Hand-over note: visit to a technical college group

They are refitting their automation classrooms and need a desktop belt-driven robot arm with four driven axes and a driven gripper. Students will program it to pick up an upright slim can or bottle about 50 mm across, lift it, turn, pour and put it back. We would build 50 a year.

What it must do:
- Carry 0.25 kg at full reach, with at least 480 mm from shoulder axis to wrist axis.
- Turn at least 100 degrees each way at the base, and tip the can at least 90 degrees.
- Put the can back within 5 mm of the taught spot.
- Hold a pose under power through a two-hour lesson, in rooms up to 35 °C.
- Survive a knock of 20 N downward at the fingers without damage. The drives need not hold against it.
- Have a stop button within the student's reach. A stopped arm may sink slowly but must not fall.

Where it goes:
- The base and its wiring get 650 x 400 mm of bench. Benches may be drilled for M6 bolts.
- Technicians carry it between rooms, so it must weigh under 6 kg.
- The works should stay visible for teaching, and every motor must be replaceable with hand tools.

What it must fit:
- The course runs on an Arduino Mega 2560 with a USB type B lead. Any added board must plug onto its headers.
- Each bench has a 24 V, 5 A adapter with a 5.5 x 2.5 mm barrel plug.

We are a small prototype workshop. We have no moulds or press dies, and one person assembles each arm at a bench.

---

**1. Loads at full stretch**

I allow 1.16 kg for the upper arm with its motor, 0.43 kg for the forearm and 0.15 kg for the gripper. All three are estimates.
- Shoulder: (0.25 + 0.15) x 9.81 x 0.544 + 0.43 x 9.81 x 0.436 + 1.16 x 9.81 x 0.102 = 5.1 N m, or 5.3 with the can tipped outward.
- Elbow: 0.40 x 9.81 x 0.28 + 0.43 x 9.81 x 0.172 = 1.8 N m, or 2.0 with the can tipped outward.
- Knock: 20 N x 0.544 m = 10.9 N m more. The base must therefore stand about 16 N m of tipping.

**2. Where the belt goes**

The shoulder can be driven directly, because its motor rides on the turret. The elbow motor is the problem: it weighs about 0.6 kg. At the elbow itself it would add 0.595 x 9.81 x 0.2025 = 1.2 N m and use up the shoulder gearhead's lasting 6 N m. I put it 61.5 mm along the link from the shoulder and drive the elbow by belt. Belts on the other joints would add tensioners. At the base and shoulder they would take no load off the arm, and at the wrist only 0.195 x 9.81 x 0.28 = 0.5 N m.

**3. One motor unit for three joints**

Base, shoulder and elbow share a 0.45 N m NEMA 17 stepper with a 50:1 planetary gearhead, keyed 8 mm shaft and encoder. The gearhead bears 6 N m lasting and 9 N m momentarily. At full current the motor would give 0.45 x 50 x 0.73 = 16 N m, so the drivers are set lower.

| Joint | Needs | Lasting / peak | Phase current |
|---|---|---|---|
| Base | acceleration and friction | 3 / 5 N m | 0.51 A |
| Shoulder | 5.3 N m | 6 / 9 N m | 0.92 A |
| Elbow | 2.0 N m | 3 / 5 N m | 0.51 A |
| Wrist | 0.15 N m | 0.6 / 0.8 N m | 0.45 A |

The wrist has a NEMA 11 stepper with a 27:1 gearhead. Run at 0.45 A of its 0.67 A, it makes 45% of the winding heat, which matters because it is always on and sits on a plastic plate.

**4. A base that takes tipping**

On the gearhead's shaft alone, 16 N m would mean 16,000 / 50.3 = 318 MPa in 8 mm steel, and its small bearings would carry it all. Two spread ball bearings would raise the shoulder. One crossed roller bearing, 50 x 66 x 8 mm, takes weight and tipping in 8 mm of height: 2 x 16,000 / 57 = 560 N of its 6.1 kN. The motor hangs below it inside a 107 mm column. A rib under the turntable meets a screw 120 degrees each way.

**5. Links that can be screwed from inside**

Both links are one lipped aluminium channel, 22 x 11 mm with a 3 mm web. At 9 N m it sees 9,000 / 611 = 15 MPa. A knock makes that 27 MPa and adds 2,900 x 3 / 271 = 32 MPa of shear from twist, together about 62 of 6063-T6's 170 MPa. A closed tube of the same outline would be more than fifteen times stiffer in twist, but nobody could put a nut inside it. The 13 mm mouth lets screw heads and nuts in. The cost is twist: the can sits well to one side of the bars, and its weight alone lowers it by about 2.5 mm at full reach.

**6. Torque through metal**

Plastic creeps, so the output torque of the three large drives does not rely on friction against a print. The shafts drive keyed aluminium hubs, and spring pins carry torque on into the turntable and the forearm. The shoulder root is 7075: its key presses with 9,000 / 4.6 / (13 x 1.2) = 125 MPa. Base spool and drive pulley see 5 N m, and the pulley 7.6 N m in a knock, so 6061 is enough: 7,600 / 4.6 / (13 x 1.2) = 106 MPa against a yield of 240.

The root runs in two 40 x 52 x 7 mm bearings. Their printed seats have 0.2 mm of play. The shaft centres the rings, then epoxy fills the gap.

**7. Belt and elbow**

Equal 19-tooth AT5 pulleys have a 15.1 mm pitch radius, so 5 N m pulls 330 N. A knock puts 20 x 0.28 + 2.0 = 7.6 N m on the elbow and pulls 500 N. On a 10 mm belt, nine teeth in mesh carry only 390 N, so the belt is 16 mm wide and carries 390 x 16 / 10 = 624 N. It runs 26.5 mm from the gearhead's face, and 330 N there would bend its shaft with 8.7 N m. A yoke with a 6802 bearing therefore supports the pulley's far end.

A screw in a fixed block pushes the motor carrier, which has 8 mm of travel. The elbow axle runs in two 608 bearings, and a 52 mm needle thrust bearing steadies the forearm against the sideways load.

Left open, the belt could draw in a student's finger where it runs onto a pulley, with up to 330 N. The yoke and the cheek therefore each have a guard between the belt's two runs, which leaves no gap over 2.5 mm to the pulley or the belt's teeth. The yoke's guard rides with the motor carrier, so the 8 mm of travel stays free.

**8. A gripper that reaches sideways**

The gripper points along the wrist axis, so one wrist motor both levels the can and pours. The jaw motor gives 0.5 N m at a lever of about 56 mm, or 9 N. After closing, the current drops to 0.35 A of 0.58 A, which leaves 5.4 N. Rubber pads on the finger and its hook form a vee that seats cans up to about 52 mm.

**9. Stopping without brakes**

Brakes would add mass at the shoulder and elbow. The stop button instead opens the motor rail, and two relays short the windings of those joints. I estimate that the arm then sinks at 3 degrees a second. Leaning back, it rests on a horn on the upright.

**10. Board, wiring and sensing**

A 6 mm steel base plate would weigh 6.9 kg, so the base is 12 mm plywood on two battens. Loose, it would tip: knock and stretched arm give about 10 N m over the front edge against 5 N m of weight. Three M6 bolts hold it down.

The arm's cables run outside, where students can follow them. A loop behind the column takes up the base's turn, a bight under the shoulder motor takes up the shoulder's, and a post keeps the pull off the plugs. A driver board plugs onto the Mega; its drivers and relays aren't in the model yet. Each joint homes on a magnet and a small sensor board.

**How each family is made, at 50 a year**
- Nineteen kinds of PETG print: no moulds, and PETG bears the motors' warmth better than PLA. Each lies so that its main load runs along the layers where its shape allows.
- Spool, root, drive pulley, axle and spacers: turned, then broached or milled for keys, fork and teeth.
- Links: sawn from channel and drilled in a jig.
- Bearing retainer: laser-cut steel, tapped.
- Board: routed plywood. Battens: sawn spruce.
- Pads: laser-cut rubber sheet. Driver and sensor boards: FR4.
- Bought: motors, bearings, belt, driven pulley, clamping hubs, controller, stop button, fasteners.

**Order of assembly**
1. Join board, battens and column.
2. Build the cap with motor, bearing, spool, turntable and upright. Lower it onto the column and bolt it.
3. Fit the shoulder motor. Slide in the root with epoxy on its outer rings.
4. Build the upper arm and screw it to the root.
5. Build the forearm on its axle and push it through the elbow.
6. Add spacers, key, pulley, belt, cheek, nut and yoke. Once the epoxy has cured, set the belt to 110 N a run.
7. Fit the gripper, electronics, stop button and cable post, then tie the cables.

**Service**

The shoulder motor's screws come out through two holes in the root: two with the arm 45 degrees up, and two with the belt slackened and the arm leaned back on its stop. The base motor needs the cap unbolted and the turret lifted off it. The elbow motor is freed by pulling yoke and drive pulley off together, the wrist and gripper motors by drawing off their hubs. Belt tension has no spring and is reset at service.

**Check against the brief**

The model still lacks two things needed before release: a stronger gearhead at the shoulder in place of the shared one, and the drivers and relays on the driver board.

| Target | Verdict |
|---|---|
| 0.25 kg at full reach | Met by calculation: 5.3 of 6 N m at the shoulder, 2.0 of 3 at the elbow |
| Reach 480 mm | Met: 544 mm |
| Base 100 degrees each way | Met: 120 |
| Tip 90 degrees | Met: 122 with the forearm 48 degrees down, 100 at 70 degrees down |
| 50 mm can | Fits the jaws; grip while pouring to be tested |
| Within 5 mm | To be tested; the bars' twist uses about 2.5 mm, and each 0.1 degrees of play in the base gearhead adds 0.9 mm, so its maker must state it |
| Two-hour hold at 35 °C | To be tested at the wrist plate, which must become aluminium if it softens, and at the gripper motor, stalled at 0.35 A |
| 20 N knock | Missed at full stretch: the bars bear it, and the belt sees 500 of 624 N, but the shoulder gearhead sees about 16 N m against 9. Before release, the shoulder needs a gearhead of its own, perhaps longer and heavier, that bears 5.3 + 10.9 = 16.2 N m momentarily and a tenth more for the estimated weights, about 18 N m. It has yet to be chosen, and the upright, arm root and cables fitted to its shaft, flange and length. The printed finger, wrist plate and elbow housing have yet to be worked out for the knock |
| Stop, no free fall | Button within reach, 165 mm behind the board's front edge; sinking speed to be tested |
| 650 x 400 mm | To be tested at the ends of the base's turn; near its middle it takes 552 x 355 mm with the cable loop |
| Under 6 kg | Met by estimate: 4.5 to 5 kg, which leaves 1 kg for the heavier shoulder gearhead |
| Works visible | Met: links, belt and cables are open, and windows show the base motor |
| Motors replaceable by hand tools | Met |
| Mega, USB, 24 V adapter | Met: the sockets match, and the arm draws 60 of 120 W |

Other trade-offs: the wrist has no encoder, and the gripper hangs on the gearhead's own 6 mm shaft. A 20 N knock bends that shaft with 2.3 N m, so its bearings need a test before release and, if they fail, the hand needs a bearing of its own.

design.py (build123d, millimetres) builds the pieces and their assembly, and ends with product, the parts list, where each made piece names the folder of its shop programs. Its other words: bodies: what moves as one, the first standing still; joins: how the copies of a body hold; joints: a tree, each at 0 in the pose drawn; stops: copies that meet at the end of a range; couples: gears, screws, belts and cables; cables: drawn only; order: each copy with the way it comes from, and how far; show: about six seconds of the product at work; stands: false if it is held, hung or bolted down; mounted: what a wall, door or bench holds; in_place: wound, tied or threaded where it sits; yearly: how many are made in a year; spec: the ratings, loads, sizes and flows of such a product; drives: what moves each axis; tools: tool points with their payload; unit: two parts of one bought reducer or screw. Part 1 of 4:

FILE: design.py
"""Desktop belt-driven robot arm: four axes and a swinging jaw, printed housings on two aluminium channels."""

import math

from build123d import *


# ---- Axes. On the arm, x runs along a link, y across it and z along the joint axes, toward the motors.
BASE_ANGLE, SHOULDER_ANGLE, FOREARM_ANGLE = -20, 43.3, -48
SHOULDER_HEIGHT = 175
UPPER_LENGTH, ELBOW_OFFSET = 264, 30
FORE_LENGTH, WRIST_OFFSET = 280, 31
JAW_ANGLE = -12
BASE_SWING, BASE_HOME, WRIST_STOP = 120, 117, 122  # each home lies just short of its stop

# ---- Fasteners
CLEAR = {2.5: 2.9, 3: 3.4, 4: 4.5, 6: 6.6}  # ISO 273, medium
PITCH = {2.5: 0.45, 3: 0.5, 4: 0.7, 8: 1.25, 16: 1}
CAP_HEAD = {2.5: (4.5, 2.5, 2), 3: (5.5, 3, 2.5), 4: (7, 4, 3)}  # ISO 4762: diameter, height, key
BUTTON_HEAD = {2.5: (4.7, 1.4, 1.5), 3: (5.7, 1.65, 2), 4: (7.6, 2.2, 2.5)}  # ISO 7380
SUNK_HEAD = {3: (6.72, 1.86, 2), 4: (8.96, 2.48, 2.5)}  # ISO 10642
NUT = {4: (7, 3.2, 5), 8: (13, 6.8, 9.2)}  # across flats, height, height with nylon insert
COUNTERBORE_D, NUT_TRAP, HEX_KEY_HOLE = 7.6, 7.3, 4.2
WASHER_BORE, WASHER_D, WASHER_T = 4.3, 12, 1  # ISO 7093
INSERT_D, INSERT_L = 5, 6
SPRING_D, SPRING_WALL, SPRING_SLOT, SPRING_L, SPRING_LONG, SPRING_DEPTH = 4, 0.5, 0.5, 10, 16, 5.5  # spring pins, ISO 13337
KEY_W, KEY_L, KEY_SEAT, KEYWAY, SET_SCREW_L = 3, 16, 1.8, 1.4, 5  # parallel keys, DIN 6885 A
MAGNET_D, MAGNET_T, MAGNET_POCKET = 3, 2, 3.2
TAPPING_PILOT, TAPPING_DEPTH = 1.9, 5.5
PLAY, LEAD_IN = 0.2, 0.5
BOND = 0.03  # off a journal that is bonded into its bearing; printed seats have PLAY, which epoxy fills once the shaft has centred the ring

# ---- Baseboard
BOARD_X, BOARD_Y, BOARD_T = (-230, 322), (-150, 115), 12  # left and front edges
BOARD_INSET, WOOD_PILOT, WOOD_PILOT_DEPTH, CORNER_SCREW_RISE = (13, 20), 2, 10, 1.75
BATTEN_W, BATTEN_T, BATTEN_PILOT, BENCH_INSET, WIRE_HOLE = 26, 15, 2.5, 38, 10

# ---- Column, cap and turntable
FLANGE, FLANGE_T, FLANGE_R, FLANGE_EDGE, FOOT_PITCH = 102, 5, 7, 1, 86
COLUMN_D, COLUMN_H, COLUMN_WALL = 101, 107, 4
WINDOW_W, WINDOW_STRAIGHT, WINDOW_H, WINDOW_Z = 20, 42, 79, 54.5
RIM_H = 6
CAP_FLOOR, CAP_RELIEF, CAP_EAR_Y, CAP_SENSOR_Z = 5, 0.6, 54, 8
ROLLER_D, ROLLER_OD, ROLLER_T, ROLLER_PITCH, ROLLER_STEP, ROLLER_LIP = 50, 66, 8, 57, 54, 61  # crossed roller bearing CRBS 508 and its shoulders
RETAINER_D, RETAINER_T, RETAINER_NIP, RETAINER_PCD, RETAINER_SCREWS = 95, 3, 0.2, 75, 6
STOP_SCREW_R, STOP_SCREW_ANGLE, STOP_RIB_R = 44.5, -66, (42, 47.5)  # rib
SPOOL_D, SPOOL_T, SPOOL_SPIGOT, SPOOL_NECK, SPOOL_BOSS_D, SPOOL_BOSS_H, SPOOL_SCREW_Z = 82, 4.5, 6, 4, 22, 3, 11.5
TABLE_D, TABLE_T, TABLE_PCD, TABLE_NUT_DEPTH, TABLE_PIN_X = 98, 7, 70, 5, 16
TAB_W, TAB_R, TAB_MAGNET_R = 8, 57, 54
SPOOL_Z = COLUMN_H + ROLLER_T - SPOOL_SPIGOT
SPOOL_FLANGE_Z = SPOOL_SPIGOT + SPOOL_NECK
SPOOL_TOP = SPOOL_FLANGE_Z + SPOOL_T
TABLE_Z = SPOOL_Z + SPOOL_TOP
TABLE_TOP = TABLE_Z + TABLE_T

# ---- NEMA 17 geared steppers, from the gearhead's face backward
GEAR_D, GEAR_L, GEAR_RING, GEAR_FLANGE_T = 36, 30, 5, 4
GEAR_PILOT, PILOT_H, GEAR_PCD, GEAR_THREAD = 22, 2, 28, 7
SHAFT_D, SHAFT_L, SHAFT_KEY_Z, SHAFT_BORE, HUB_D = 8, 21.5, 12, 8.02, 20
NEMA17, FRAME_CHAMFER, STACK_CHAMFER = 42.3, 4, 6.5
FRONT_CAP, STACK_L, REAR_CAP, ENCODER_L = 9, 15, 10.5, 23.5  # a 40 mm motor, whose end bell runs on under the encoder's cover
STACK_LINES, STACK_GROOVE = 9, 0.3
OUTLET_W, OUTLET_H, OUTLET_L, OUTLET_PITCH, OUTLET_BEVEL = 29, 6.5, 34, 10, 1.2
ENCODER_SCREW_R, ROTOR_D, ROTOR_SHAFT = 18.3, 25.6, 5
MOTOR_FRONT = GEAR_L + GEAR_FLANGE_T
MOTOR_BACK = MOTOR_FRONT + FRONT_CAP + STACK_L + REAR_CAP
MOTOR_L = MOTOR_BACK + ENCODER_L
KEY_TOP = SHAFT_D / 2 - KEY_SEAT + KEY_W

# ---- Ratings in N m and A. The drivers are set so that no motor can overload its gearbox.
MOTOR_TORQUE, MOTOR_AMPS, GEAR_RATIO, GEAR_EFFICIENCY, GEAR_RATED, GEAR_PEAK = 0.45, 1.68, 50, 0.73, 6, 9
PEAK = {"base": 5, "shoulder": GEAR_PEAK, "elbow": 5}
PHASE_AMPS = [MOTOR_AMPS * torque / (MOTOR_TORQUE * GEAR_RATIO * GEAR_EFFICIENCY) for torque in PEAK.values()]
WRIST_RATIO, WRIST_MOTOR_AMPS, WRIST_AMPS = 27, 0.67, 0.45  # run under its rated current, since it is always on and sits on a print
JAW_TORQUE, JAW_AMPS = 0.5, 0.58

# ---- NEMA 11 geared stepper of the wrist
NEMA11, WRIST_GEAR_L, WRIST_MOTOR_L = 28, 26, 32
WRIST_PILOT, WRIST_PCD, WRIST_SHAFT_D, WRIST_SHAFT_L, WRIST_ROTOR_D = 16, 22, 6, 15, 15.6

# ---- 20 mm gearmotor of the jaw
JAW_GEAR_D, JAW_GEAR_L, JAW_CAN_L, JAW_CAN_FLATS, JAW_CAN_TURN = 20, 21, 25, 15.4, -20
JAW_PILOT, JAW_MOTOR_PITCH, JAW_SHAFT_D, JAW_SHAFT_L, JAW_TERMINAL = 7, 15, 4, 13, 6.5

# ---- Clamping hubs: thickness, body diameter, bolt square, lobe diameter, ear width, ear reach, pinch screw, its offset
SMALL_HUB = dict(t=6.5, body=18, square=14.14, lobe=6.6, ears=10, reach=16.5, pinch=3, offset=13.3)
SLIT, SMALL_FLAT, SMALL_LEAD_IN = 1, 0.5, 0.3

# ---- Shoulder
UPRIGHT_W, UPRIGHT_T, UPRIGHT_WALL, UPRIGHT_FACE, UPRIGHT_ROOM = 62, 21, 5, -17, 49
UPRIGHT_H = SHOULDER_HEIGHT - TABLE_TOP
UPRIGHT_BACK = UPRIGHT_FACE - UPRIGHT_T
TRAP_Y, TRAP_H = 6, 3.5
SHOULDER_STOP, HORN_REACH, HORN_H, HORN_Y, HORN_SLOPE = 90, 50, 10, 1, 35
UPRIGHT_BOSS_D, UPRIGHT_BOSS_H, UPRIGHT_TIE_Y, SHOULDER_SENSOR_Y = 58, 2, -32, -14
THIN_D, THIN_OD, THIN_T = 40, 52, 7  # a pair of 6808 bearings
ROOT_D, ROOT_T, ROOT_CHEEK, ROOT_STEP_D, ROOT_STEP, ROOT_HUB_L = 46, 1.5, 6, 43, 2, 6
ROOT_SCREW, ROOT_THREAD, ROOT_ACCESS = 2.5, 11, 7
ROOT_SPIGOT_TOP = ROOT_STEP + 2 * THIN_T
ROOT_TOP = ROOT_SPIGOT_TOP + ROOT_HUB_L

# ---- The channel of both links
BAR_W, BAR_H, BAR_WEB, BAR_WALL, BAR_MOUTH, BAR_R, BAR_GROOVE = 22, 11, 3, 2.2, 13, 0.4, 0.4
WEB_Z = -42
UPPER_BAR, FORE_BAR = (-38, 293), (-30, 300)
BAR_MAGNET = (-34, -6)  # in the tail of the upper arm
ROOT_SCREWS, CARRIER_SCREWS = (-15, 15), (56, 84)

# ---- Belt drive: AT5 profile, whose nine teeth in mesh carry 624 N; the elbow's peak pulls 330 N and a knock 500 N
BELT_PITCH, BELT_W, BELT_TEETH, BELT_BACK, BELT_LAND = 5, 16, 100, 0.9, 0.6
BELT_TOOTH = [(1.25, 1.2), (1.8, 0)]
PULLEY_TEETH, PULLEY_OD, PULLEY_FACE, PULLEY_FLANGE_D, PULLEY_FLANGE_T, PULLEY_HUB_L = 19, 29, 18, 33, 1.5, 6
GROOVE_DEPTH, GROOVE_TOP, GROOVE_BOTTOM = 1.3, 4.3, 2.7
GUARD_R = 17  # closer to the belt's back than a tooth is high, so that it cannot climb
NIP_X, NIP_Y = 26, 11  # finger guards between the runs: reach from the pulley's axis, half height
DRIVE_HUB_L, DRIVE_SCREW_Z, DRIVE_STEP_D, DRIVE_STEP = 14.5, 11.5, 17.5, 1
OUTBOARD_D, OUTBOARD_OD, OUTBOARD_T, OUTBOARD_INNER, OUTBOARD_OUTER = 15, 24, 5, 17.9, 21  # 6802 bearing
YOKE_D, YOKE_R, YOKE_W, YOKE_LIP, YOKE_POST_D, YOKE_SCREW, YOKE_PIN_Y, YOKE_ANGLE = 31, 28.5, 26, 2, 9, 21.5, 8, -15
PULLEY_L = PULLEY_HUB_L + 2 * PULLEY_FLANGE_T + PULLEY_FACE
DRIVE_JOURNAL_Z = DRIVE_HUB_L + PULLEY_FACE + DRIVE_STEP
DRIVE_L = DRIVE_JOURNAL_Z + OUTBOARD_T
BELT_CENTRES = (BELT_TEETH - PULLEY_TEETH) * BELT_PITCH / 2
MOTOR_X = UPPER_LENGTH - BELT_CENTRES
CARRIER_D, CARRIER_T, CARRIER_FOOT_T, CARRIER_END, CARRIER_STEP = 42, 11, 6, 97, 7
CARRIER_LUG, CARRIER_RIB, CARRIER_CORNER, CARRIER_EDGE = 5, 4.5, 4, 0.8
CARRIER_TRAVEL = (6, 2)  # to slacken, to tighten
RAIL_W, RAIL_H, RAIL_X, HOOK_X = 5, 3, (16, 29), (-27, -18)  # guides that take the belt's tilting moment on the bar's edges
BLOCK_X, BLOCK_FOOT, BLOCK_FOOT_T, BLOCK_TOWER, BLOCK_H, TENSION_Z, TENSION_L = 123, (-15, 17), 4, 10, 14, 8, 35
BLOCK_SCREW, TENSION_POCKET = 11.5, 1.5
BLOCK_INSERT_L = 5
SEAT_BORE, SEAT_D, SEAT_T = 2.7, 6, 0.5  # steel washer under the tension screw's tip
MOUNT_X, MOUNT_W, MOUNT_T, MOUNT_H = 189, 20, 1.8, 4.7
FORE_MOUNT_X = 185  # on the forearm's back: takes the harness's weight and pull off the wrist's leads

# ---- Elbow
HOUSING_W, HOUSING_T, HOUSING_SCREW, HOUSING_RIM_H, HOUSING_BOSS_H, HOUSING_BORE = 57, 6, 17, 9, 10.6, 19
HOUSING_PIN, HOUSING_PIN_DEPTH = 24, 4.5
BALL_D, BALL_OD, BALL_T, BALL_INNER, BALL_OUTER = 8, 22, 7, 12.5, 17.5  # 608 bearings
WAVE_OD, WAVE_BORE, WAVE_T, WAVE_H, SHIM_BORE, SHIM_T = 21.6, 17.8, 0.3, 1.2, 16, 0.5  # wave washer, 2.06 high when free, and its shim
THRUST_D, THRUST_OD, THRUST_WASHER, THRUST_CAGE = 35, 52, 1, 2  # AXK 3552 with AS washers
ELBOW_HOLDER_X, ELBOW_HOLDER_Y = -35, -6
SPACER_D, SPACER_BORE, SPACER_L, SPACER_CHAMFER, SPACER_SINK = 11.5, 8.2, 5, 0.2, 0.4
CHEEK_D, CHEEK_WALL_X, CHEEK_W, CHEEK_LIP, CHEEK_GRIP = 32, 11, 38, 2, 35
CHEEK_SCREW, CHEEK_PIN = (22, 7), (17, 14.5)
DISC_D, DISC_T, DISC_SCREW, DISC_SPARE_R, FLAG_W, FLAG_T, FLAG_R = 52, 7, 18, 21, 7, 3, 38
AXLE_D, AXLE_FLANGE_D, AXLE_FLANGE_T, AXLE_SCREW, AXLE_CHAMFER, AXLE_FILLET = 7.98, 22, 6, 7, 0.8, 0.5
AXLE_THREAD_L, AXLE_RELIEF_D, AXLE_RELIEF_L, AXLE_PIN_ANGLE = 11, 6.4, 2, 60
BRIDGE_W, BRIDGE_H, BRIDGE_SCREW, BRIDGE_TONGUE = 22, 13, 20, 3.5
RING_D, RING_WALL, RING_W, RING_Z = 28, 4, 11, 23
DISC_Z = WEB_Z + BALL_T + 2 * THRUST_WASHER + THRUST_CAGE
FORE_Z = DISC_Z + DISC_T
PULLEY_FRONT = WEB_Z - SPACER_L
PULLEY_BACK = PULLEY_FRONT - PULLEY_L
REAR_BALL_Z = PULLEY_BACK - SPACER_L - BALL_T
CHEEK_H = WEB_Z - REAR_BALL_Z + CHEEK_LIP
AXLE_L = FORE_Z - REAR_BALL_Z + AXLE_THREAD_L
AXLE_KEY_Z = FORE_Z - PULLEY_FRONT + PULLEY_L / 2
BELT_Z = PULLEY_FRONT - PULLEY_FLANGE_T - PULLEY_FACE / 2
DRIVE_Z = BELT_Z + PULLEY_FACE / 2 + DRIVE_HUB_L
YOKE_T = YOKE_LIP + OUTBOARD_T
YOKE_H = WEB_Z - DRIVE_Z + DRIVE_L + YOKE_LIP

# ---- Wrist
PLATE_R, PLATE_T, PLATE_BACK, PLATE_KNEE, PLATE_SCREWS = 20, 5, -36.5, 10, (-25.5, 9.5)
WRIST_HOLDER_X, WRIST_HOLDER_Y, WRIST_HOLDER_T, WRIST_HOLDER_H = -25, 7.5, 5.5, 15
PLATE_LIP, PLATE_LIP_X = 2, (-30, 18)
LUG_R, LUG_L, LUG_H = 14.5, 9, 7
WRIST_FACE = FORE_Z - PLATE_T + WRIST_SHAFT_L

# ---- Gripper: x across the jaws, y along the wrist axis toward the forearm, z up
FINGER_W, FINGER_Z, FINGER_STRAIGHT, FINGER_TIP, FINGER_TOE = 10, (-3, 6), 66, 70, -4
HOOK_W, HOOK_L, HOOK_R, FINGER_EDGE = 12, 19, 5, 0.5
HOOK_PAD_L, HOOK_PAD_SINK, HOOK_PAD_ANGLE = 5, 1.5, 135
BRACKET_W, BRACKET_T, BRACKET_H, WRIST_FLAG_W, WRIST_FLAG_T, WRIST_FLAG_R = 23, 6, 11, 5.5, 4, 28.5
PAD_L, PAD_W, PAD_T, PAD_GAP = 56, 8, 2, 1.5
PIVOT = (-50.5, -50)
GRIP_BAR_T, GRIP_BAR_SCREWS = 4.5, (-9, 6)
GRIP_BAR_OUTLINE = [(-6, -16), (56, -16), (56, 12), (-8, 12), (-13, 7), (-13, -3)]
GRIP_SENSOR_X, GRIP_SENSOR_Y, GRIP_BOSS_H = 25, 5.5, 3
JAW_Z, JAW_H, JAW_DISC_D, JAW_DISC_T, JAW_ARM_Y, JAW_TAIL, JAW_LAP = -6.5, 11.5, 28, 4, (22, 33), 24, 5.5
JAW_TIP = [(-55, 33), (-55, 27), (-49, 27), (-46, 22)]
WEDGE_AT, WEDGE_BASE, WEDGE_FACE, WEDGE_R, WEDGE_HEEL = (-52, 21), (-8.5, 14.5), -14, 5, -6
JAW_MAGNET_X = 20.5
GRIP_POINT = (-38, -99, 0)

# ---- Electronics
PCB_T = 1.6
SENSOR_L, SENSOR_W, SENSOR_HOLE, SENSOR_HOLES = 18, 12, 2.4, [(-6, -2), (6, -2)]
SENSOR_CHIP_Y, SENSOR_WIRE_Y, SENSOR_RELIEF_W, SENSOR_RELIEF = 3.8, -4, 7.6, 1.5
TRAY_X, TRAY_Y, TRAY_T, TRAY_FOOT_D, TRAY_FOOT_H = (-26, 96.5), (62, 122), 4, 10, 3
TRAY_FEET = [(x, y) for x in (-8, 78) for y in (78, 102)]
STANDOFF_AF, MEGA_STANDOFF, SHIELD_STANDOFF = 5, 8, 20
PIN_PITCH, PIN, PIN_HOLE, SOCKET_H, HEADER_T = 2.54, 0.64, 1, 8.4, 2
MEGA_L, MEGA_W, MEGA_CORNER = 101.6, 53.3, (106.5, 119.3)  # Arduino Mega 2560; its own x and y run against the product's
MEGA_HOLES = [(13.97, 2.54), (15.24, 50.8), (90.17, 50.8), (96.52, 2.54)]
MEGA_SOCKETS = [(18.8, 50.8, 10), (45.72, 50.8, 8), (68.58, 50.8, 8), (27.94, 2.54, 8), (50.8, 2.54, 8), (73.66, 2.54, 8)]
USB_Y, USB_X, USB_W, USB_H, USB_SHELL = 38.1, (-6.5, 9.7), 12, 11, (8, 7.3)  # USB type B
SHIELD_X, SHIELD_Y, SHIELD_HOLE = (-42, 94), (62, 131), 2.7  # left end
SHIELD_HOLES = [(-21, 89), (-21, 118), (48, 127.5)]
DSUB_X, DSUB_Y, DSUB_W, DSUB_L, DSUB_SCREWS = (-2, 30.5, 63), 77.5, 12.5, 30.8, 25  # DE-9, IEC 60807-3
DSUB_BASE_H, DSUB_POST_H, DSUB_SHELL_H, DSUB_TOP = 6, 4.5, 6, 49.5
DSUB_PINS = [(2.77 * (2 - k), 1.42) for k in range(5)] + [(2.77 * (1.5 - k), -1.42) for k in range(4)]
JACK_AT, JACK_W, JACK_L, JACK_H, JACK_AXIS, JACK_BORE = (86.5, 76.7), 9, 14.4, 11, 6.5, 5.5  # 5.5 x 2.5 barrel jack
JACK_PINS, JACK_FRONT, SUPPLY_PLUG_L, USB_PLUG_L = [(0, 0), (0, -6), (4.7, -3)], -13.7, 31, 41
STOP_AT, STOP_W, STOP_DEPTH, STOP_H, STOP_WALL, STOP_EAR, STOP_D = (-195, 15), 32, 34, 44, 3, 10, 16  # outside the base's swing
STOP_NUT_Z, STOP_TRAVEL, STOP_TAB = (-6, -2), 4, (4.4, 6.65, -34)
TRAY_TOP = TRAY_FOOT_H + TRAY_T
MEGA_Z = TRAY_TOP + MEGA_STANDOFF
SHIELD_Z = TRAY_TOP + SHIELD_STANDOFF
SHIELD_TOP = SHIELD_Z + PCB_T

# ---- Keyed wire connectors: pins, pitch, wall beyond the end pins, front, back, height, hole in the board
MOTOR_WAY, SENSOR_WAY, JAW_WAY = [(pins, 2.5, 2.45, -3.4, 2.35, 7, 1) for pins in (4, 3, 2)]  # JST XH
STOP_WAY = (2, 3.96, 1.95, -4.8, 3.7, 9.4, 1.7)  # JST VH
DRIVER_X, DRIVER_Y, PLUG_RISE = (-3.5, 18, 39.5, 61), 93, 2.8
MOTOR_SOCKETS = [(x + 3, 106) for x in DRIVER_X]
SENSOR_SOCKETS = [(x, 126) for x in range(-10, 39, 12)]
JAW_SOCKET, STOP_SOCKET = (87, 126), (88, 95)

# ---- Cables and ties
CABLE_D, CABLE_PITCH, LEAD_D, SUPPLY_D, STOP_WIRE_D = 4.5, 4.6, 1.2, 3.5, 1.8
LEAD_RISE = 8
COUPLING_L, COUPLING_W, COUPLING_H = 30, 14, 9
TIE_W, TIE_T, TIE_HEAD = 3.6, 1.2, (5.4, 5.2, 4)
BUNDLE_BASE, BUNDLE_ARM, BUNDLE_WRIST, BUNDLE_PAIR, MOUNT_STRETCH = 18.4, 13.8, 12.6, 9.2, 1.7
SADDLE_W, SADDLE_T, SADDLE_GAP, SADDLE_SLOT = 7, 2.5, 2.6, 4.6
POST_AT, POST_W, POST_H, POST_ROOT, POST_FOOT, POST_SCREW = (-62, 90), 18, 108, 24, 46, 18
SADDLE_AXIS = SADDLE_GAP + SADDLE_T + BUNDLE_BASE / 2
SADDLE_STRETCH = SADDLE_AXIS - SADDLE_GAP - math.sqrt(BUNDLE_BASE ** 2 - SADDLE_W ** 2) / 2

LOW = (Align.CENTER, Align.CENTER, Align.MIN)
FLIP = Rot(0, 180, 0)


# ---- Patterns and features
def square(pitch):
    return [(sx * pitch / 2, sy * pitch / 2) for sx, sy in ((1, 1), (-1, 1), (-1, -1), (1, -1))]


def bolt_circle(diameter):
    return square(diameter / math.sqrt(2))


def polar(r, angle):
    return r * math.cos(math.radians(angle)), r * math.sin(math.radians(angle))


def both_sides(x, y):
    return [(x, y), (x, -y)]


def on_mega(x, y):
    return MEGA_CORNER[0] - x, MEGA_CORNER[1] - y


def post(d, z0, z1, at=((0, 0),), mode=Mode.ADD):
    with Locations(*[(x, y, z0) for x, y in at]):
        Cylinder(d / 2, z1 - z0, align=LOW, mode=mode)


def bore(d, z0, z1, at=((0, 0),)):
    post(d, z0, z1, at, Mode.SUBTRACT)


def block(xs, ys, zs, mode=Mode.ADD):
    with Locations((sum(xs) / 2, sum(ys) / 2, sum(zs) / 2)):
        Box(abs(xs[1] - xs[0]), abs(ys[1] - ys[0]), abs(zs[1] - zs[0]), mode=mode)


def countersink(d, z, way, at=((0, 0),), depth=None):
    """A 90 degree cone of diameter d in the face at z, which looks up (way 1) or down (-1)."""
    depth = depth or d / 2 - 0.5
    with Locations(*[Location((x, y, z), (180 if way > 0 else 0, 0, 0)) for x, y in at]):
        Cone(d / 2, d / 2 - depth, depth, align=LOW, mode=Mode.SUBTRACT)


def seat(d, z, way, depth):
    """A seat or pilot bore with its lead-in."""
    bore(d, *sorted((z, z - way * depth)))
    countersink(d + 2 * LEAD_IN, z, way, depth=LEAD_IN)


def keyed_bore(z0, z1):
    """The bore for a gearhead's shaft, with its keyway toward +x."""
    seat(SHAFT_BORE, z0, -1, z1 - z0)
    countersink(SHAFT_BORE + 2 * LEAD_IN, z1, 1, depth=LEAD_IN)
    block((0, SHAFT_D / 2 + KEYWAY), (-KEY_W / 2, KEY_W / 2), (z0, z1), Mode.SUBTRACT)


def radial(z):
    """Looks from the axis toward the key."""
    return Pos(0, 0, z) * Rot(0, 90, 0)


def hexagon(flats, z0, z1, at=((0, 0),), mode=Mode.ADD):
    with BuildSketch(Plane.XY.offset(z0), mode=Mode.PRIVATE) as outline:
        with Locations(*at):
            RegularPolygon(flats / 2, 6, major_radius=False)
    extrude(outline.sketch, z1 - z0, mode=mode)


def octagon(side, corner):
    with BuildSketch(mode=Mode.PRIVATE) as outline:
        Rectangle(side, side)
        chamfer(outline.vertices(), corner)
    return outline.sketch


def key_outline():
    with BuildSketch(mode=Mode.PRIVATE) as outline:
        SlotOverall(KEY_L, KEY_W)
    return outline.sketch


def tangent_point(x, y, r, turn):
    """Where a line from (x, y) touches the circle r about the origin."""
    angle = math.atan2(y, x) + turn * math.acos(r / math.hypot(x, y))
    return r * math.cos(angle), r * math.sin(angle)


def sensor_seat(place, relief=SENSOR_RELIEF):
    """Screw pilots and a relief for the solder joints behind a home sensor board."""
    with Locations(place):
        bore(TAPPING_PILOT, -TAPPING_DEPTH, 0, SENSOR_HOLES)
        block((-SENSOR_RELIEF_W / 2, SENSOR_RELIEF_W / 2), (-SENSOR_W / 2, SENSOR_WIRE_Y + 2), (-relief, 0), Mode.SUBTRACT)


def tie_saddle(place, length):
    """A bridge that a cable tie goes under; the cables lie along y."""
    across = (-SADDLE_W / 2, SADDLE_W / 2)
    with Locations(place):
        block(across, (-length / 2, length / 2), (0, SADDLE_GAP + SADDLE_T))
        block(across, (-SADDLE_SLOT / 2, SADDLE_SLOT / 2), (0, SADDLE_GAP), Mode.SUBTRACT)


def facing(origin, normal, up):
    return Plane(origin, Vector(up).cross(Vector(normal)), normal).location


# where each home sensor board lies on the piece that carries it; its upper edge looks at the pole of the passing magnet
CAP_EAR = Rot(0, 0, BASE_HOME - 90)
CAP_SENSOR = CAP_EAR * facing((0, CAP_EAR_Y, CAP_SENSOR_Z), (0, 1, 0), (0, 0, 1))
UPRIGHT_SENSOR = facing((-UPRIGHT_W / 2, SHOULDER_SENSOR_Y, SENSOR_W / 2), (-1, 0, 0), (0, 0, -1))
HOUSING_SENSOR = facing((ELBOW_HOLDER_X, ELBOW_HOLDER_Y, SENSOR_W / 2), (-1, 0, 0), (0, 0, 1))
PLATE_SENSOR = Rot(0, 0, -FOREARM_ANGLE) * facing((WRIST_HOLDER_X, WRIST_HOLDER_Y, WRIST_HOLDER_H - SENSOR_W / 2), (-1, 0, 0), (0, 0, 1))
GRIP_SENSOR = facing((GRIP_SENSOR_X, GRIP_SENSOR_Y, -GRIP_BOSS_H), (0, 0, -1), (0, 1, 0))

FOOT_HOLES = square(FOOT_PITCH)
TABLE_HOLES = bolt_circle(TABLE_PCD)
TABLE_PINS = [(side * TABLE_PIN_X, UPRIGHT_T / 2 - UPRIGHT_FACE) for side in (-1, 1)]
SPOOL_PINS = [(-x, -y) for x, y in TABLE_PINS]
RETAINER_HOLES = [polar(RETAINER_PCD / 2, 360 * k / RETAINER_SCREWS) for k in range(RETAINER_SCREWS)]
RETAINER_ACCESS = polar(TABLE_PCD / 2, 180 / RETAINER_SCREWS)
STOP_SCREW = polar(STOP_SCREW_R, STOP_SCREW_ANGLE)
BATTEN_X = (BOARD_X[0] + BOARD_INSET[0], BOARD_X[1] - BOARD_INSET[0])
BATTEN_HOLES = [(0, BOARD_Y[0] + BOARD_INSET[1]), (0, BOARD_Y[1] - BOARD_INSET[1])]
CORNER_HOLES = [(x, y) for x in BATTEN_X for _, y in BATTEN_HOLES]
BATTEN_BOLTS = [(0, BOARD_Y[0] + BENCH_INSET), (0, BOARD_Y[1] - BENCH_INSET)]
BENCH_HOLES = [(x, y) for x in BATTEN_X for _, y in BATTEN_BOLTS][:3]
STOP_EARS = [(side * (STOP_W + STOP_EAR) / 2, 0) for side in (-1, 1)]
STOP_WIRES = (STOP_AT[0], STOP_AT[1] - STOP_TAB[0])
POST_HOLES = [(-POST_SCREW, 0), (POST_SCREW, 0)]
PILOT_HOLES = TRAY_FEET + [(x, y + u) for (x, y), holes in ((POST_AT, POST_HOLES), (STOP_AT, STOP_EARS)) for u, _ in holes]
ROOT_HOLES = [(x, 0) for x in ROOT_SCREWS]
YOKE_HOLES = [(-YOKE_SCREW, 0), (YOKE_SCREW, 0)]
YOKE_PINS = both_sides(-YOKE_SCREW, YOKE_PIN_Y)
HOUSING_HOLES = [(side * HOUSING_SCREW, -ELBOW_OFFSET) for side in (-1, 1)]
HOUSING_PINS = [(side * HOUSING_PIN, -ELBOW_OFFSET) for side in (-1, 1)]
AXLE_PINS = [polar(side * AXLE_SCREW, AXLE_PIN_ANGLE) for side in (-1, 1)]
AXLE_HOLES = [(-AXLE_SCREW, 0), (AXLE_SCREW, 0)]
DISC_HOLES = [(-DISC_SCREW, 0), (DISC_SCREW, 0)]
PLATE_HOLES = [(x, WRIST_OFFSET) for x in PLATE_SCREWS]
JAW_MOTOR_HOLES = both_sides(0, JAW_MOTOR_PITCH / 2)
FINGER_HOLES = [(0, PIVOT[1] + y) for y in GRIP_BAR_SCREWS]
MEGA_POSTS = [on_mega(x, y) for x, y in MEGA_HOLES]
UPPER_HOLES = [*ROOT_SCREWS, *CARRIER_SCREWS, BLOCK_X, BLOCK_X + BLOCK_SCREW, *(UPPER_LENGTH + x for x, _ in HOUSING_HOLES)]
FORE_HOLES = [*(x for x, _ in AXLE_HOLES + DISC_HOLES), *(FORE_LENGTH + x for x in PLATE_SCREWS)]
SHIELD_HEADERS = [(MEGA_SOCKETS[0][0] + 4 * PIN_PITCH, MEGA_SOCKETS[0][1], 6), *MEGA_SOCKETS[1:5]]
UPPER_PINS = [(UPPER_LENGTH + x, 0) for x, _ in HOUSING_PINS]
UPPER_MAGNET = (BAR_MAGNET[0], -BAR_MAGNET[1])
FORE_PINS = [(-x, y) for x, y in AXLE_PINS]
ROOT_SCREW_Z = ROOT_SPIGOT_TOP + ROOT_SCREW
UPRIGHT_SADDLE = facing((-UPRIGHT_W / 2, UPRIGHT_TIE_Y, UPRIGHT_T / 2), (-1, 0, 0), (0, 0, 1))
POST_SADDLE = Pos(0, 0, POST_H)
TENSION_SEAT = Pos(CARRIER_END - MOTOR_X - SEAT_T, -ELBOW_OFFSET, TENSION_Z) * Rot(0, 90, 0)
AXLE_KEY = radial(AXLE_KEY_Z) * Pos(0, 0, SHAFT_D / 2 - KEY_SEAT)
FINGER_BEND = Pos(0, -FINGER_STRAIGHT, 0) * Rot(0, 0, FINGER_TOE)
HOOK_CENTRE = FINGER_BEND * Pos(FINGER_W / 2 - HOOK_L + HOOK_R, HOOK_W - FINGER_TIP - HOOK_R, sum(FINGER_Z) / 2)
HOOK_PAD = HOOK_CENTRE * Rot(0, 0, HOOK_PAD_ANGLE) * facing((HOOK_R - HOOK_PAD_SINK, 0, 0), (1, 0, 0), (0, 0, 1))
WRIST_MAGNET = Rot(90, 0, 0) * Rot(0, 0, 45) * Pos(WRIST_FLAG_R - MAGNET_D, 0, BRACKET_T - WRIST_FLAG_T)
JAW_MAGNET = Pos(JAW_MAGNET_X, JAW_ARM_Y[0], JAW_H / 2) * Rot(-90, 0, 0)


# ---- Base
def make_baseboard():
    with BuildPart() as board:
        block(BOARD_X, BOARD_Y, (0, BOARD_T))
        bore(CLEAR[4], 0, BOARD_T, FOOT_HOLES + CORNER_HOLES)
        bore(WOOD_PILOT, BOARD_T - WOOD_PILOT_DEPTH, BOARD_T, PILOT_HOLES)
        bore(CLEAR[6], 0, BOARD_T, BENCH_HOLES)  # three M6 bolts hold it to the bench
        bore(WIRE_HOLE, 0, BOARD_T, [STOP_WIRES])
    return board.part


def make_batten():
    with BuildPart() as batten:
        block((-BATTEN_W / 2, BATTEN_W / 2), BOARD_Y, (0, BATTEN_T))
        bore(BATTEN_PILOT, 0, BATTEN_T, BATTEN_HOLES)
        bore(CLEAR[6], 0, BATTEN_T, BATTEN_BOLTS)
    return batten.part


def make_column():
    with BuildPart() as column:
        with BuildSketch(Plane.XY, Plane.XY.offset(COLUMN_H - FLANGE_T)):
            RectangleRounded(FLANGE, FLANGE, FLANGE_R)
        extrude(amount=FLANGE_T)
        fillet(column.edges().group_by(Axis.Z)[2], FLANGE_EDGE)
        post(COLUMN_D, 0, COLUMN_H)
        seat(COLUMN_D - 2 * COLUMN_WALL, COLUMN_H, 1, COLUMN_H)
        with BuildSketch(Plane.XZ, Plane.YZ):
            with Locations((0, WINDOW_Z)):
                side, tip = WINDOW_STRAIGHT / 2, WINDOW_H / 2
                Polygon((0, -tip), (WINDOW_W / 2, -side), (WINDOW_W / 2, side), (0, tip), (-WINDOW_W / 2, side), (-WINDOW_W / 2, -side), align=None)
        extrude(amount=COLUMN_D, both=True, mode=Mode.SUBTRACT)
        bore(CLEAR[4], 0, COLUMN_H, FOOT_HOLES)
    return column.part


def make_cap():
    top, land = FLANGE_T + RIM_H, ROLLER_T - RETAINER_NIP
    with BuildPart() as cap:
        with BuildSketch():
            RectangleRounded(FLANGE, FLANGE, FLANGE_R)
        extrude(amount=FLANGE_T)
        fillet(cap.edges().group_by(Axis.Z)[-1], FLANGE_EDGE)
        post(COLUMN_D, 0, top)
        post(COLUMN_D - 2 * (COLUMN_WALL + PLAY), -CAP_FLOOR, 0)  # pilot in the column
        chamfer(cap.edges().group_by(Axis.Z)[0], LEAD_IN)
        with Locations(CAP_EAR):  # for the home sensor
            block((-SENSOR_L / 2, SENSOR_L / 2), (RETAINER_D / 2 - 2, CAP_EAR_Y), (0, top))
            block((-SENSOR_L / 2 - 1, SENSOR_L / 2 + 1), (CAP_EAR_Y, FLANGE), (0, FLANGE_T), Mode.SUBTRACT)
        seat(RETAINER_D + 2 * PLAY, top, 1, top - land)
        seat(ROLLER_OD + PLAY, land, 1, land)
        bore(ROLLER_LIP, -CAP_RELIEF, 0)
        seat(GEAR_PILOT + PLAY, -CAP_FLOOR, -1, CAP_FLOOR)
        bore(CLEAR[3], -CAP_FLOOR, land, bolt_circle(GEAR_PCD) + RETAINER_HOLES)
        bore(CLEAR[3], land - CAP_FLOOR, land, [STOP_SCREW])
        bore(CLEAR[4], 0, FLANGE_T, FOOT_HOLES)
        sensor_seat(CAP_SENSOR)
    return cap.part


def make_bearing_retainer():
    with BuildPart() as retainer:
        post(RETAINER_D, 0, RETAINER_T)
        bore(ROLLER_LIP, 0, RETAINER_T)
        bore(3, 0, RETAINER_T, RETAINER_HOLES + [STOP_SCREW])
        bore(HEX_KEY_HOLE, 0, RETAINER_T, [RETAINER_ACCESS])  # to the turntable's screws
    return retainer.part


def make_base_spool():
    top = SPOOL_TOP + SPOOL_BOSS_H
    with BuildPart() as spool:
        post(SPOOL_D, SPOOL_FLANGE_Z, SPOOL_TOP)
        chamfer(spool.edges().filter_by(GeomType.CIRCLE), SMALL_LEAD_IN)
        post(ROLLER_STEP, SPOOL_SPIGOT, SPOOL_FLANGE_Z)
        post(ROLLER_D - BOND, 0, SPOOL_SPIGOT)
        post(SPOOL_BOSS_D, SPOOL_TOP, top)
        chamfer(spool.edges().group_by(Axis.Z)[0] + spool.edges().group_by(Axis.Z)[-1], LEAD_IN)
        keyed_bore(0, top)
        with Locations(radial(SPOOL_SCREW_Z)):
            bore(4, 0, SPOOL_BOSS_D / 2)
            bore(HEX_KEY_HOLE, SPOOL_BOSS_D / 2, SPOOL_D / 2)
        bore(CLEAR[4], SPOOL_FLANGE_Z, SPOOL_TOP, TABLE_HOLES)
        countersink(SUNK_HEAD[4][0], SPOOL_FLANGE_Z, -1, TABLE_HOLES)
        bore(SPRING_D, SPOOL_FLANGE_Z, SPOOL_TOP, SPOOL_PINS)
    return spool.part


def make_turntable():
    head = math.degrees(math.asin(CAP_HEAD[3][0] / 2 / STOP_SCREW_R))
    inner, outer = STOP_RIB_R
    with BuildPart() as table:
        with BuildSketch() as outline:
            Circle(TABLE_D / 2)
            Rectangle(TAB_R, TAB_W, align=(Align.MIN, Align.CENTER))  # homing flag
            fillet(outline.vertices().group_by(Axis.X)[-2], TAB_W / 4)
        extrude(amount=TABLE_T)
        chamfer(table.edges().group_by(Axis.Z)[-1], LEAD_IN)
        with BuildSketch(Plane.XZ.rotated((0, 0, STOP_SCREW_ANGLE + BASE_SWING + head))):
            with Locations((inner, 0)):
                Rectangle(outer - inner, SPOOL_T, align=(Align.MIN, Align.MAX))
        revolve(axis=Axis.Z, revolution_arc=360 - 2 * (BASE_SWING + head))
        seat(SPOOL_BOSS_D + PLAY, 0, -1, SPOOL_BOSS_H + LEAD_IN)
        bore(CLEAR[4], 0, TABLE_T, TABLE_HOLES)
        hexagon(NUT_TRAP, TABLE_T - TABLE_NUT_DEPTH, TABLE_T, TABLE_HOLES[2:], Mode.SUBTRACT)
        bore(SPRING_D, 0, TABLE_T, TABLE_PINS)
        bore(MAGNET_POCKET, 0, MAGNET_T, [(TAB_MAGNET_R, 0)])
    return table.part


# ---- Shoulder
def make_upright():
    bolt_x, bolt_y = TABLE_HOLES[0]
    bolt_z, floor, key_z = -bolt_y - UPRIGHT_BACK, UPRIGHT_T - UPRIGHT_WALL, WEB_Z + ROOT_SCREW_Z - UPRIGHT_BACK
    with BuildPart() as upright:
        with BuildSketch():
            Circle(UPRIGHT_W / 2)
            Rectangle(UPRIGHT_W, UPRIGHT_H, align=(Align.CENTER, Align.MAX))
            with Locations((0, HORN_Y)):  # stop horn: leaning back, the arm lands on it with the motor carrier
                Rectangle(HORN_REACH, HORN_H, align=(Align.MAX, Align.CENTER))
            with Locations((Rot(0, 0, SHOULDER_ANGLE + SHOULDER_STOP) * Pos(MOTOR_X, ELBOW_OFFSET)).position):
                Rectangle(YOKE_W, 2 * YOKE_R, rotation=HORN_SLOPE, mode=Mode.SUBTRACT)
        extrude(amount=UPRIGHT_T)
        post(UPRIGHT_BOSS_D, -UPRIGHT_BOSS_H, 0)
        bore(UPRIGHT_ROOM, 0, floor)
        seat(THIN_OD + PLAY, -UPRIGHT_BOSS_H, -1, 2 * THIN_T)
        seat(GEAR_PILOT + PLAY, UPRIGHT_T, 1, UPRIGHT_WALL)
        bore(CLEAR[3], floor, UPRIGHT_T, bolt_circle(GEAR_PCD))
        for x in (-bolt_x, bolt_x):  # nut traps and their bolt holes
            block((x - NUT_TRAP / 2, x + NUT_TRAP / 2), (TRAP_Y - UPRIGHT_H, TRAP_Y + TRAP_H - UPRIGHT_H), (bolt_z - CLEAR[4], UPRIGHT_T), Mode.SUBTRACT)
            with Locations(Pos(x, -UPRIGHT_H, bolt_z) * Rot(-90, 0, 0)):
                bore(CLEAR[4], 0, 2 * TRAP_Y + TRAP_H)
        with Locations(Pos(0, -UPRIGHT_H, UPRIGHT_T / 2) * Rot(-90, 0, 0)):
            bore(SPRING_D, 0, SPRING_DEPTH, [(x, 0) for x, _ in TABLE_PINS])
        with Locations(radial(key_z)):
            bore(HEX_KEY_HOLE, -UPRIGHT_W, -UPRIGHT_ROOM / 2 + 1)  # to the root's set screw, with the arm level
        block((-THIN_OD / 2, 0), (-HEX_KEY_HOLE / 2, HEX_KEY_HOLE / 2), (0, key_z), Mode.SUBTRACT)  # opens that hole through the seat's shoulder
        sensor_seat(UPRIGHT_SENSOR)
        tie_saddle(UPRIGHT_SADDLE, UPRIGHT_T)
    return upright.part


def make_arm_root():
    fork = (BAR_W + PLAY) / 2
    with BuildPart() as root:
        post(ROOT_D, -ROOT_CHEEK, ROOT_T)
        post(THIN_D - BOND, ROOT_T, ROOT_SPIGOT_TOP)
        chamfer(root.edges().group_by(Axis.Z)[0] + root.edges().group_by(Axis.Z)[-1], LEAD_IN)
        post(ROOT_STEP_D, ROOT_T, ROOT_STEP)
        post(HUB_D, ROOT_SPIGOT_TOP, ROOT_TOP)
        chamfer(root.edges().group_by(Axis.Z)[-1], LEAD_IN)
        with BuildSketch(Plane.YZ):  # fork for the bar
            half = [(fork, 0), (fork, LEAD_IN - ROOT_CHEEK), (fork + LEAD_IN, -ROOT_CHEEK)]
            Polygon(*[(-y, z) for y, z in half], *half[::-1], align=None)
        extrude(amount=ROOT_D, both=True, mode=Mode.SUBTRACT)
        keyed_bore(0, ROOT_TOP)
        with Locations(radial(ROOT_SCREW_Z)):
            bore(4, 0, HUB_D / 2)
        bore(4, 0, ROOT_THREAD, ROOT_HOLES)
        bore(4 - PITCH[4], ROOT_THREAD, ROOT_SPIGOT_TOP, ROOT_HOLES)
        bore(ROOT_ACCESS, -ROOT_CHEEK, ROOT_SPIGOT_TOP, both_sides(0, GEAR_PCD / 2))
    return root.part


# ---- Links
def channel_section():
    outer, inner, mouth, lip = BAR_W / 2, BAR_W / 2 - BAR_WALL, BAR_MOUTH / 2, BAR_H - BAR_WALL
    half = [(outer, 0), (outer, BAR_H), (mouth, BAR_H), (mouth, lip), (inner, lip), (inner, BAR_WEB), (BAR_GROOVE, BAR_WEB)]
    with BuildSketch(mode=Mode.PRIVATE) as section:
        Polygon(*half, (0, BAR_WEB - BAR_GROOVE), *[(-y, z) for y, z in half[::-1]], align=None)
        fillet([v for v in section.vertices() if abs(v.X) > mouth / 2], BAR_R)
    return section.sketch


def make_upper_arm_bar():
    with BuildPart() as bar:
        extrude(Plane.YZ.offset(UPPER_BAR[0]) * channel_section(), UPPER_BAR[1] - UPPER_BAR[0])
        bore(CLEAR[4], 0, BAR_WEB, [(x, 0) for x in UPPER_HOLES])
        bore(SPRING_D, 0, BAR_WEB, UPPER_PINS)
        bore(MAGNET_POCKET, 0, BAR_WEB, [UPPER_MAGNET])
    return bar.part


def make_forearm_bar():
    with BuildPart() as bar:
        extrude(Plane.YZ.offset(FORE_BAR[0]) * channel_section(), FORE_BAR[1] - FORE_BAR[0])
        bore(CLEAR[4], 0, BAR_WEB, [(x, 0) for x in FORE_HOLES])
        bore(SPRING_D, 0, BAR_WEB, FORE_PINS)
    return bar.part


# ---- Belt drive
def yoke_foot():
    with BuildSketch(mode=Mode.PRIVATE) as foot:
        Circle(YOKE_R)
        Rectangle(YOKE_R, YOKE_W, align=(Align.MAX, Align.CENTER), mode=Mode.INTERSECT)
    return foot.sketch

def make_motor_carrier():
    r, end, step, edge = CARRIER_D / 2, CARRIER_END - MOTOR_X, CARRIER_STEP - ELBOW_OFFSET, -ELBOW_OFFSET - BAR_W / 2
    slot = (CARRIER_SCREWS[0] - CARRIER_TRAVEL[0] - MOTOR_X, CARRIER_SCREWS[1] + CARRIER_TRAVEL[1] - MOTOR_X)
    rail, hook = edge + BAR_W + PLAY / 2, edge - PLAY / 2
    with BuildPart() as carrier:
        with BuildSketch() as outline:
            Circle(r)
            Polygon((-r, 0), (-r, edge), (end, edge), (end, step), tangent_point(end, step, r, 1), align=None)
            fillet(outline.vertices().sort_by_distance((end, edge, 0))[0], CARRIER_CORNER)
            add(Rot(0, 0, YOKE_ANGLE) * yoke_foot())
        extrude(amount=CARRIER_T)
        chamfer(carrier.edges().group_by(Axis.Z)[-1], CARRIER_EDGE)
        block((-r, end - CARRIER_LUG), (edge + CARRIER_RIB, step), (CARRIER_FOOT_T, CARRIER_T), Mode.SUBTRACT)  # trough for the clamp screws; its end wall takes the tension screw
        block(RAIL_X, (rail, rail + RAIL_W), (-RAIL_H, 0))
        block(HOOK_X, (hook - RAIL_W, hook), (-RAIL_H, 0))
        block(HOOK_X, (hook - RAIL_W, -ELBOW_OFFSET), (0, CARRIER_FOOT_T))
        chamfer(carrier.edges().group_by(Axis.Z)[0], LEAD_IN)
        with BuildSketch():
            with Locations((sum(slot) / 2, -ELBOW_OFFSET)):
                SlotCenterToCenter(slot[1] - slot[0], CLEAR[4])
        extrude(amount=CARRIER_FOOT_T, mode=Mode.SUBTRACT)
        with Locations(TENSION_SEAT):
            bore(SEAT_D + PLAY, 0, SEAT_T)
        seat(GEAR_PILOT + PLAY, CARRIER_T, 1, CARRIER_T)
        bore(CLEAR[3], 0, CARRIER_T, bolt_circle(GEAR_PCD))
        with Locations(Rot(0, 0, YOKE_ANGLE)):
            bore(INSERT_D, 0, CARRIER_T - 1.5, YOKE_HOLES)
            bore(SPRING_D, 0, SPRING_DEPTH, YOKE_PINS)
    return carrier.part


def pulley_section():
    with BuildSketch(mode=Mode.PRIVATE) as section:
        Circle(PULLEY_OD / 2)
        with PolarLocations(PULLEY_OD / 2, PULLEY_TEETH):
            Polygon((0.3, GROOVE_TOP / 2), (-GROOVE_DEPTH, GROOVE_BOTTOM / 2), (-GROOVE_DEPTH, -GROOVE_BOTTOM / 2), (0.3, -GROOVE_TOP / 2), align=None, mode=Mode.SUBTRACT)
    return section.sketch


def make_drive_pulley():  # its bore takes the whole of the gearhead's shaft, and its journal runs in the yoke
    with BuildPart() as pulley:
        extrude(Plane.XY.offset(DRIVE_HUB_L) * pulley_section(), PULLEY_FACE)
        post(HUB_D, 0, DRIVE_HUB_L)
        post(DRIVE_STEP_D, DRIVE_JOURNAL_Z - DRIVE_STEP, DRIVE_JOURNAL_Z)
        post(OUTBOARD_D - BOND, DRIVE_JOURNAL_Z, DRIVE_L)
        chamfer(pulley.edges().group_by(Axis.Z)[0] + pulley.edges().group_by(Axis.Z)[-1], LEAD_IN)
        keyed_bore(0, DRIVE_L)
        with Locations(radial(DRIVE_SCREW_Z)):
            bore(4, 0, HUB_D / 2)
    return pulley.part


def make_pulley_yoke():  # its bearing takes seven tenths of the belt's pull off the gearhead
    corners = both_sides(YOKE_SCREW, YOKE_POST_D / 2)
    with BuildPart() as yoke:
        extrude(yoke_foot(), YOKE_H)
        with Locations(Rot(0, 0, -YOKE_ANGLE)):  # guard between the runs of the belt, which also takes a screw
            block((0, NIP_X), (-NIP_Y, NIP_Y), (0, YOKE_H))
        bore(2 * GUARD_R, YOKE_T, YOKE_H)
        with BuildSketch():
            Circle(YOKE_D / 2)
            Polygon(corners[1], corners[0], tangent_point(*corners[0], YOKE_D / 2, 1), tangent_point(*corners[1], YOKE_D / 2, -1), align=None)
        extrude(amount=YOKE_T)
        bore(OUTBOARD_OUTER, 0, YOKE_LIP)
        seat(OUTBOARD_OD + PLAY, YOKE_T, 1, OUTBOARD_T)
        bore(CLEAR[4], 0, YOKE_H, YOKE_HOLES)
        bore(SPRING_D, YOKE_H - SPRING_DEPTH, YOKE_H, YOKE_PINS)
    return yoke.part


def make_tension_block():
    across = (-BAR_W / 2, BAR_W / 2)
    with BuildPart() as tensioner:
        block(BLOCK_FOOT, across, (0, BLOCK_FOOT_T))
        block((-BLOCK_TOWER / 2, BLOCK_TOWER / 2), across, (0, BLOCK_H))
        with Locations(Pos(0, 0, TENSION_Z) * Rot(0, 90, 0)):
            bore(CLEAR[4], -BLOCK_TOWER / 2, BLOCK_TOWER / 2)
        with BuildSketch(Plane.YZ.offset(-BLOCK_TOWER / 2)):
            with Locations((0, TENSION_Z)):
                RegularPolygon(NUT_TRAP / 2, 6, major_radius=False)
        extrude(amount=TENSION_POCKET, mode=Mode.SUBTRACT)
        bore(CLEAR[4], 0, BLOCK_FOOT_T, [(BLOCK_SCREW, 0)])
        countersink(SUNK_HEAD[4][0], BLOCK_FOOT_T, 1, [(BLOCK_SCREW, 0)])
        bore(INSERT_D, 0, TENSION_Z)
    return tensioner.part


# ---- Elbow
def make_elbow_housing():
    with BuildPart() as housing:
        with BuildSketch():
            Circle(HOUSING_W / 2)
            Rectangle(HOUSING_W, ELBOW_OFFSET + BAR_W / 2, align=(Align.CENTER, Align.MAX))
        extrude(amount=HOUSING_T)
        post(HOUSING_W, 0, HOUSING_RIM_H)
        block((ELBOW_HOLDER_X, 1 - HOUSING_W / 2), (ELBOW_HOLDER_Y - SENSOR_L / 2, ELBOW_HOLDER_Y + SENSOR_L / 2), (0, SENSOR_W))
        bore(THRUST_OD + 2 * PLAY, BALL_T, HOUSING_RIM_H)
        post(THRUST_D - 2 * PLAY, BALL_T, HOUSING_BOSS_H)  # centres the thrust bearing
        bore(HOUSING_BORE, 0, HOUSING_BOSS_H)
        seat(BALL_OD + PLAY, 0, -1, BALL_T + WAVE_H + SHIM_T)  # the wave washer draws the disc onto its thrust bearing while the epoxy round both 608 rings cures
        bore(CLEAR[4], 0, HOUSING_T, HOUSING_HOLES)
        bore(INSERT_D, 0, BALL_T, both_sides(*CHEEK_SCREW))
        bore(SPRING_D, 0, SPRING_DEPTH, both_sides(*CHEEK_PIN))
        bore(SPRING_D, 0, HOUSING_PIN_DEPTH, HOUSING_PINS)
        sensor_seat(HOUSING_SENSOR)
    return housing.part


def make_elbow_cheek():
    with BuildPart() as cheek:
        with BuildSketch():
            Circle(HOUSING_W / 2)
            with Locations((CHEEK_WALL_X, 0)):
                Rectangle(HOUSING_W, CHEEK_W - PLAY, align=(Align.MIN, Align.CENTER), mode=Mode.INTERSECT)
        extrude(amount=CHEEK_H)
        bore(2 * GUARD_R, 0, CHEEK_H)
        with BuildSketch():
            Circle(CHEEK_D / 2)
            Rectangle(GUARD_R + 1, CHEEK_D, align=(Align.MIN, Align.CENTER))
            Rectangle(NIP_X, 2 * NIP_Y, align=(Align.MAX, Align.CENTER))
        extrude(amount=CHEEK_LIP + BALL_T)
        with BuildSketch():  # guard between the runs of the belt
            Rectangle(NIP_X, 2 * NIP_Y, align=(Align.MAX, Align.CENTER))
            Circle(GUARD_R, mode=Mode.SUBTRACT)
        extrude(amount=CHEEK_H)
        bore(HOUSING_BORE, 0, CHEEK_LIP)
        seat(BALL_OD + PLAY, CHEEK_LIP + BALL_T, 1, BALL_T)
        bore(CLEAR[4], 0, CHEEK_H, both_sides(*CHEEK_SCREW))
        bore(COUNTERBORE_D, 0, CHEEK_H - CHEEK_GRIP, both_sides(*CHEEK_SCREW))
        bore(SPRING_D, CHEEK_H - SPRING_DEPTH, CHEEK_H, both_sides(*CHEEK_PIN))
    return cheek.part


def make_elbow_axle():
    relief = AXLE_L - AXLE_THREAD_L
    r, neck = AXLE_D / 2, AXLE_RELIEF_D / 2
    with BuildPart() as axle:
        with BuildSketch(Plane.XZ) as profile:
            Polygon((0, 0), (AXLE_FLANGE_D / 2, 0), (AXLE_FLANGE_D / 2, AXLE_FLANGE_T), (r, AXLE_FLANGE_T),
                    (r, relief - AXLE_RELIEF_L), (neck, relief - AXLE_RELIEF_L), (neck, relief), (r, relief),
                    (r, AXLE_L - AXLE_CHAMFER), (r - AXLE_CHAMFER, AXLE_L), (0, AXLE_L), align=None)
            fillet(profile.vertices().sort_by_distance((r, AXLE_FLANGE_T, 0))[0], AXLE_FILLET)
            chamfer(profile.vertices().group_by(Axis.X)[-1], LEAD_IN)
        revolve(axis=Axis.Z)
        extrude(AXLE_KEY * key_outline(), KEY_W, mode=Mode.SUBTRACT)
        bore(4, 0, AXLE_FLANGE_T, AXLE_HOLES)
        bore(SPRING_D, 0, AXLE_FLANGE_T, AXLE_PINS)
    return axle.part


def make_axle_spacer():
    with BuildPart() as spacer:
        post(SPACER_D, 0, SPACER_L)
        chamfer(spacer.edges().filter_by(GeomType.CIRCLE), SPACER_CHAMFER)
        bore(SPACER_BORE, 0, SPACER_L)
        for z, way in ((0, -1), (SPACER_L, 1)):
            countersink(SPACER_BORE + 2 * SPACER_SINK, z, way, depth=SPACER_SINK)
    return spacer.part


def make_forearm_disc():
    with BuildPart() as disc:
        post(DISC_D, 0, DISC_T)
        block((-FLAG_R, 0), (-FLAG_W / 2, FLAG_W / 2), (DISC_T - FLAG_T, DISC_T))  # homing flag
        seat(AXLE_FLANGE_D + PLAY, DISC_T, 1, DISC_T)
        bore(INSERT_D, 0, DISC_T, DISC_HOLES + bolt_circle(2 * DISC_SPARE_R))
        bore(CLEAR[4], 0, DISC_T, both_sides(0, BRIDGE_SCREW))
        countersink(SUNK_HEAD[4][0], 0, -1, both_sides(0, BRIDGE_SCREW))
        bore(MAGNET_POCKET, DISC_T - FLAG_T, DISC_T - FLAG_T + MAGNET_T, [(MAGNET_D - FLAG_R, 0)])
    return disc.part


def make_cable_bridge():
    length = (-RING_D / 2, RING_D / 2)
    with BuildPart() as bridge:
        with Locations(Pos(0, 0, RING_Z) * Rot(90, 0, 0)):
            post(RING_D, -RING_W / 2, RING_W / 2)
            bore(RING_D - 2 * RING_WALL, -RING_W / 2, RING_W / 2)
        with BuildSketch():
            Circle(DISC_D / 2)
            Rectangle(BRIDGE_W, 2 * DISC_D, mode=Mode.INTERSECT)
        extrude(amount=BRIDGE_H)
        block(length, (-(BAR_W + PLAY) / 2, (BAR_W + PLAY) / 2), (0, BAR_H + PLAY), Mode.SUBTRACT)
        block((-BRIDGE_W / 2, BRIDGE_W / 2), (PLAY - BAR_MOUTH / 2, BAR_MOUTH / 2 - PLAY), (BAR_H - BRIDGE_TONGUE, BAR_H + PLAY))
        bore(CLEAR[4], 0, BRIDGE_H, both_sides(0, BRIDGE_SCREW))
    return bridge.part


# ---- Wrist and gripper
def make_wrist_plate():
    top = WRIST_OFFSET + BAR_W / 2
    with BuildPart() as plate:
        with BuildSketch() as outline:
            Circle(PLATE_R)
            Polygon((PLATE_R, 0), (PLATE_R, top), (PLATE_BACK, top), (PLATE_BACK, PLATE_KNEE), tangent_point(PLATE_BACK, PLATE_KNEE, PLATE_R, 1), align=None)
            fillet(outline.vertices().group_by(Axis.X)[0], PLATE_T)
        extrude(amount=PLATE_T)
        with Locations(Rot(0, 0, -FOREARM_ANGLE)):
            span = (WRIST_HOLDER_Y - SENSOR_L / 2, WRIST_HOLDER_Y + SENSOR_L / 2)
            block((WRIST_HOLDER_X, WRIST_HOLDER_X + WRIST_HOLDER_T), span, (0, WRIST_HOLDER_H))
            block((WRIST_HOLDER_X, -PLATE_R / 2), span, (0, PLATE_T))
        block(PLATE_LIP_X, (top, top + PLATE_LIP), (0, PLATE_T + PLATE_LIP))
        with BuildSketch(Plane.XY.offset(PLATE_T)):  # stop lug
            Circle(PLATE_R)
            Circle(LUG_R, mode=Mode.SUBTRACT)
            with Locations(Rot(0, 0, WRIST_STOP - FOREARM_ANGLE) * Pos(-SMALL_HUB["ears"] / 2, LUG_L)):
                Rectangle(LUG_L, PLATE_R, align=(Align.MAX, Align.MIN), mode=Mode.INTERSECT)
        extrude(amount=LUG_H)
        seat(WRIST_PILOT + PLAY, 0, -1, PLATE_T)
        bore(CLEAR[3], 0, PLATE_T, bolt_circle(WRIST_PCD))
        bore(CLEAR[4], 0, PLATE_T, PLATE_HOLES)
        sensor_seat(PLATE_SENSOR)
    return plate.part
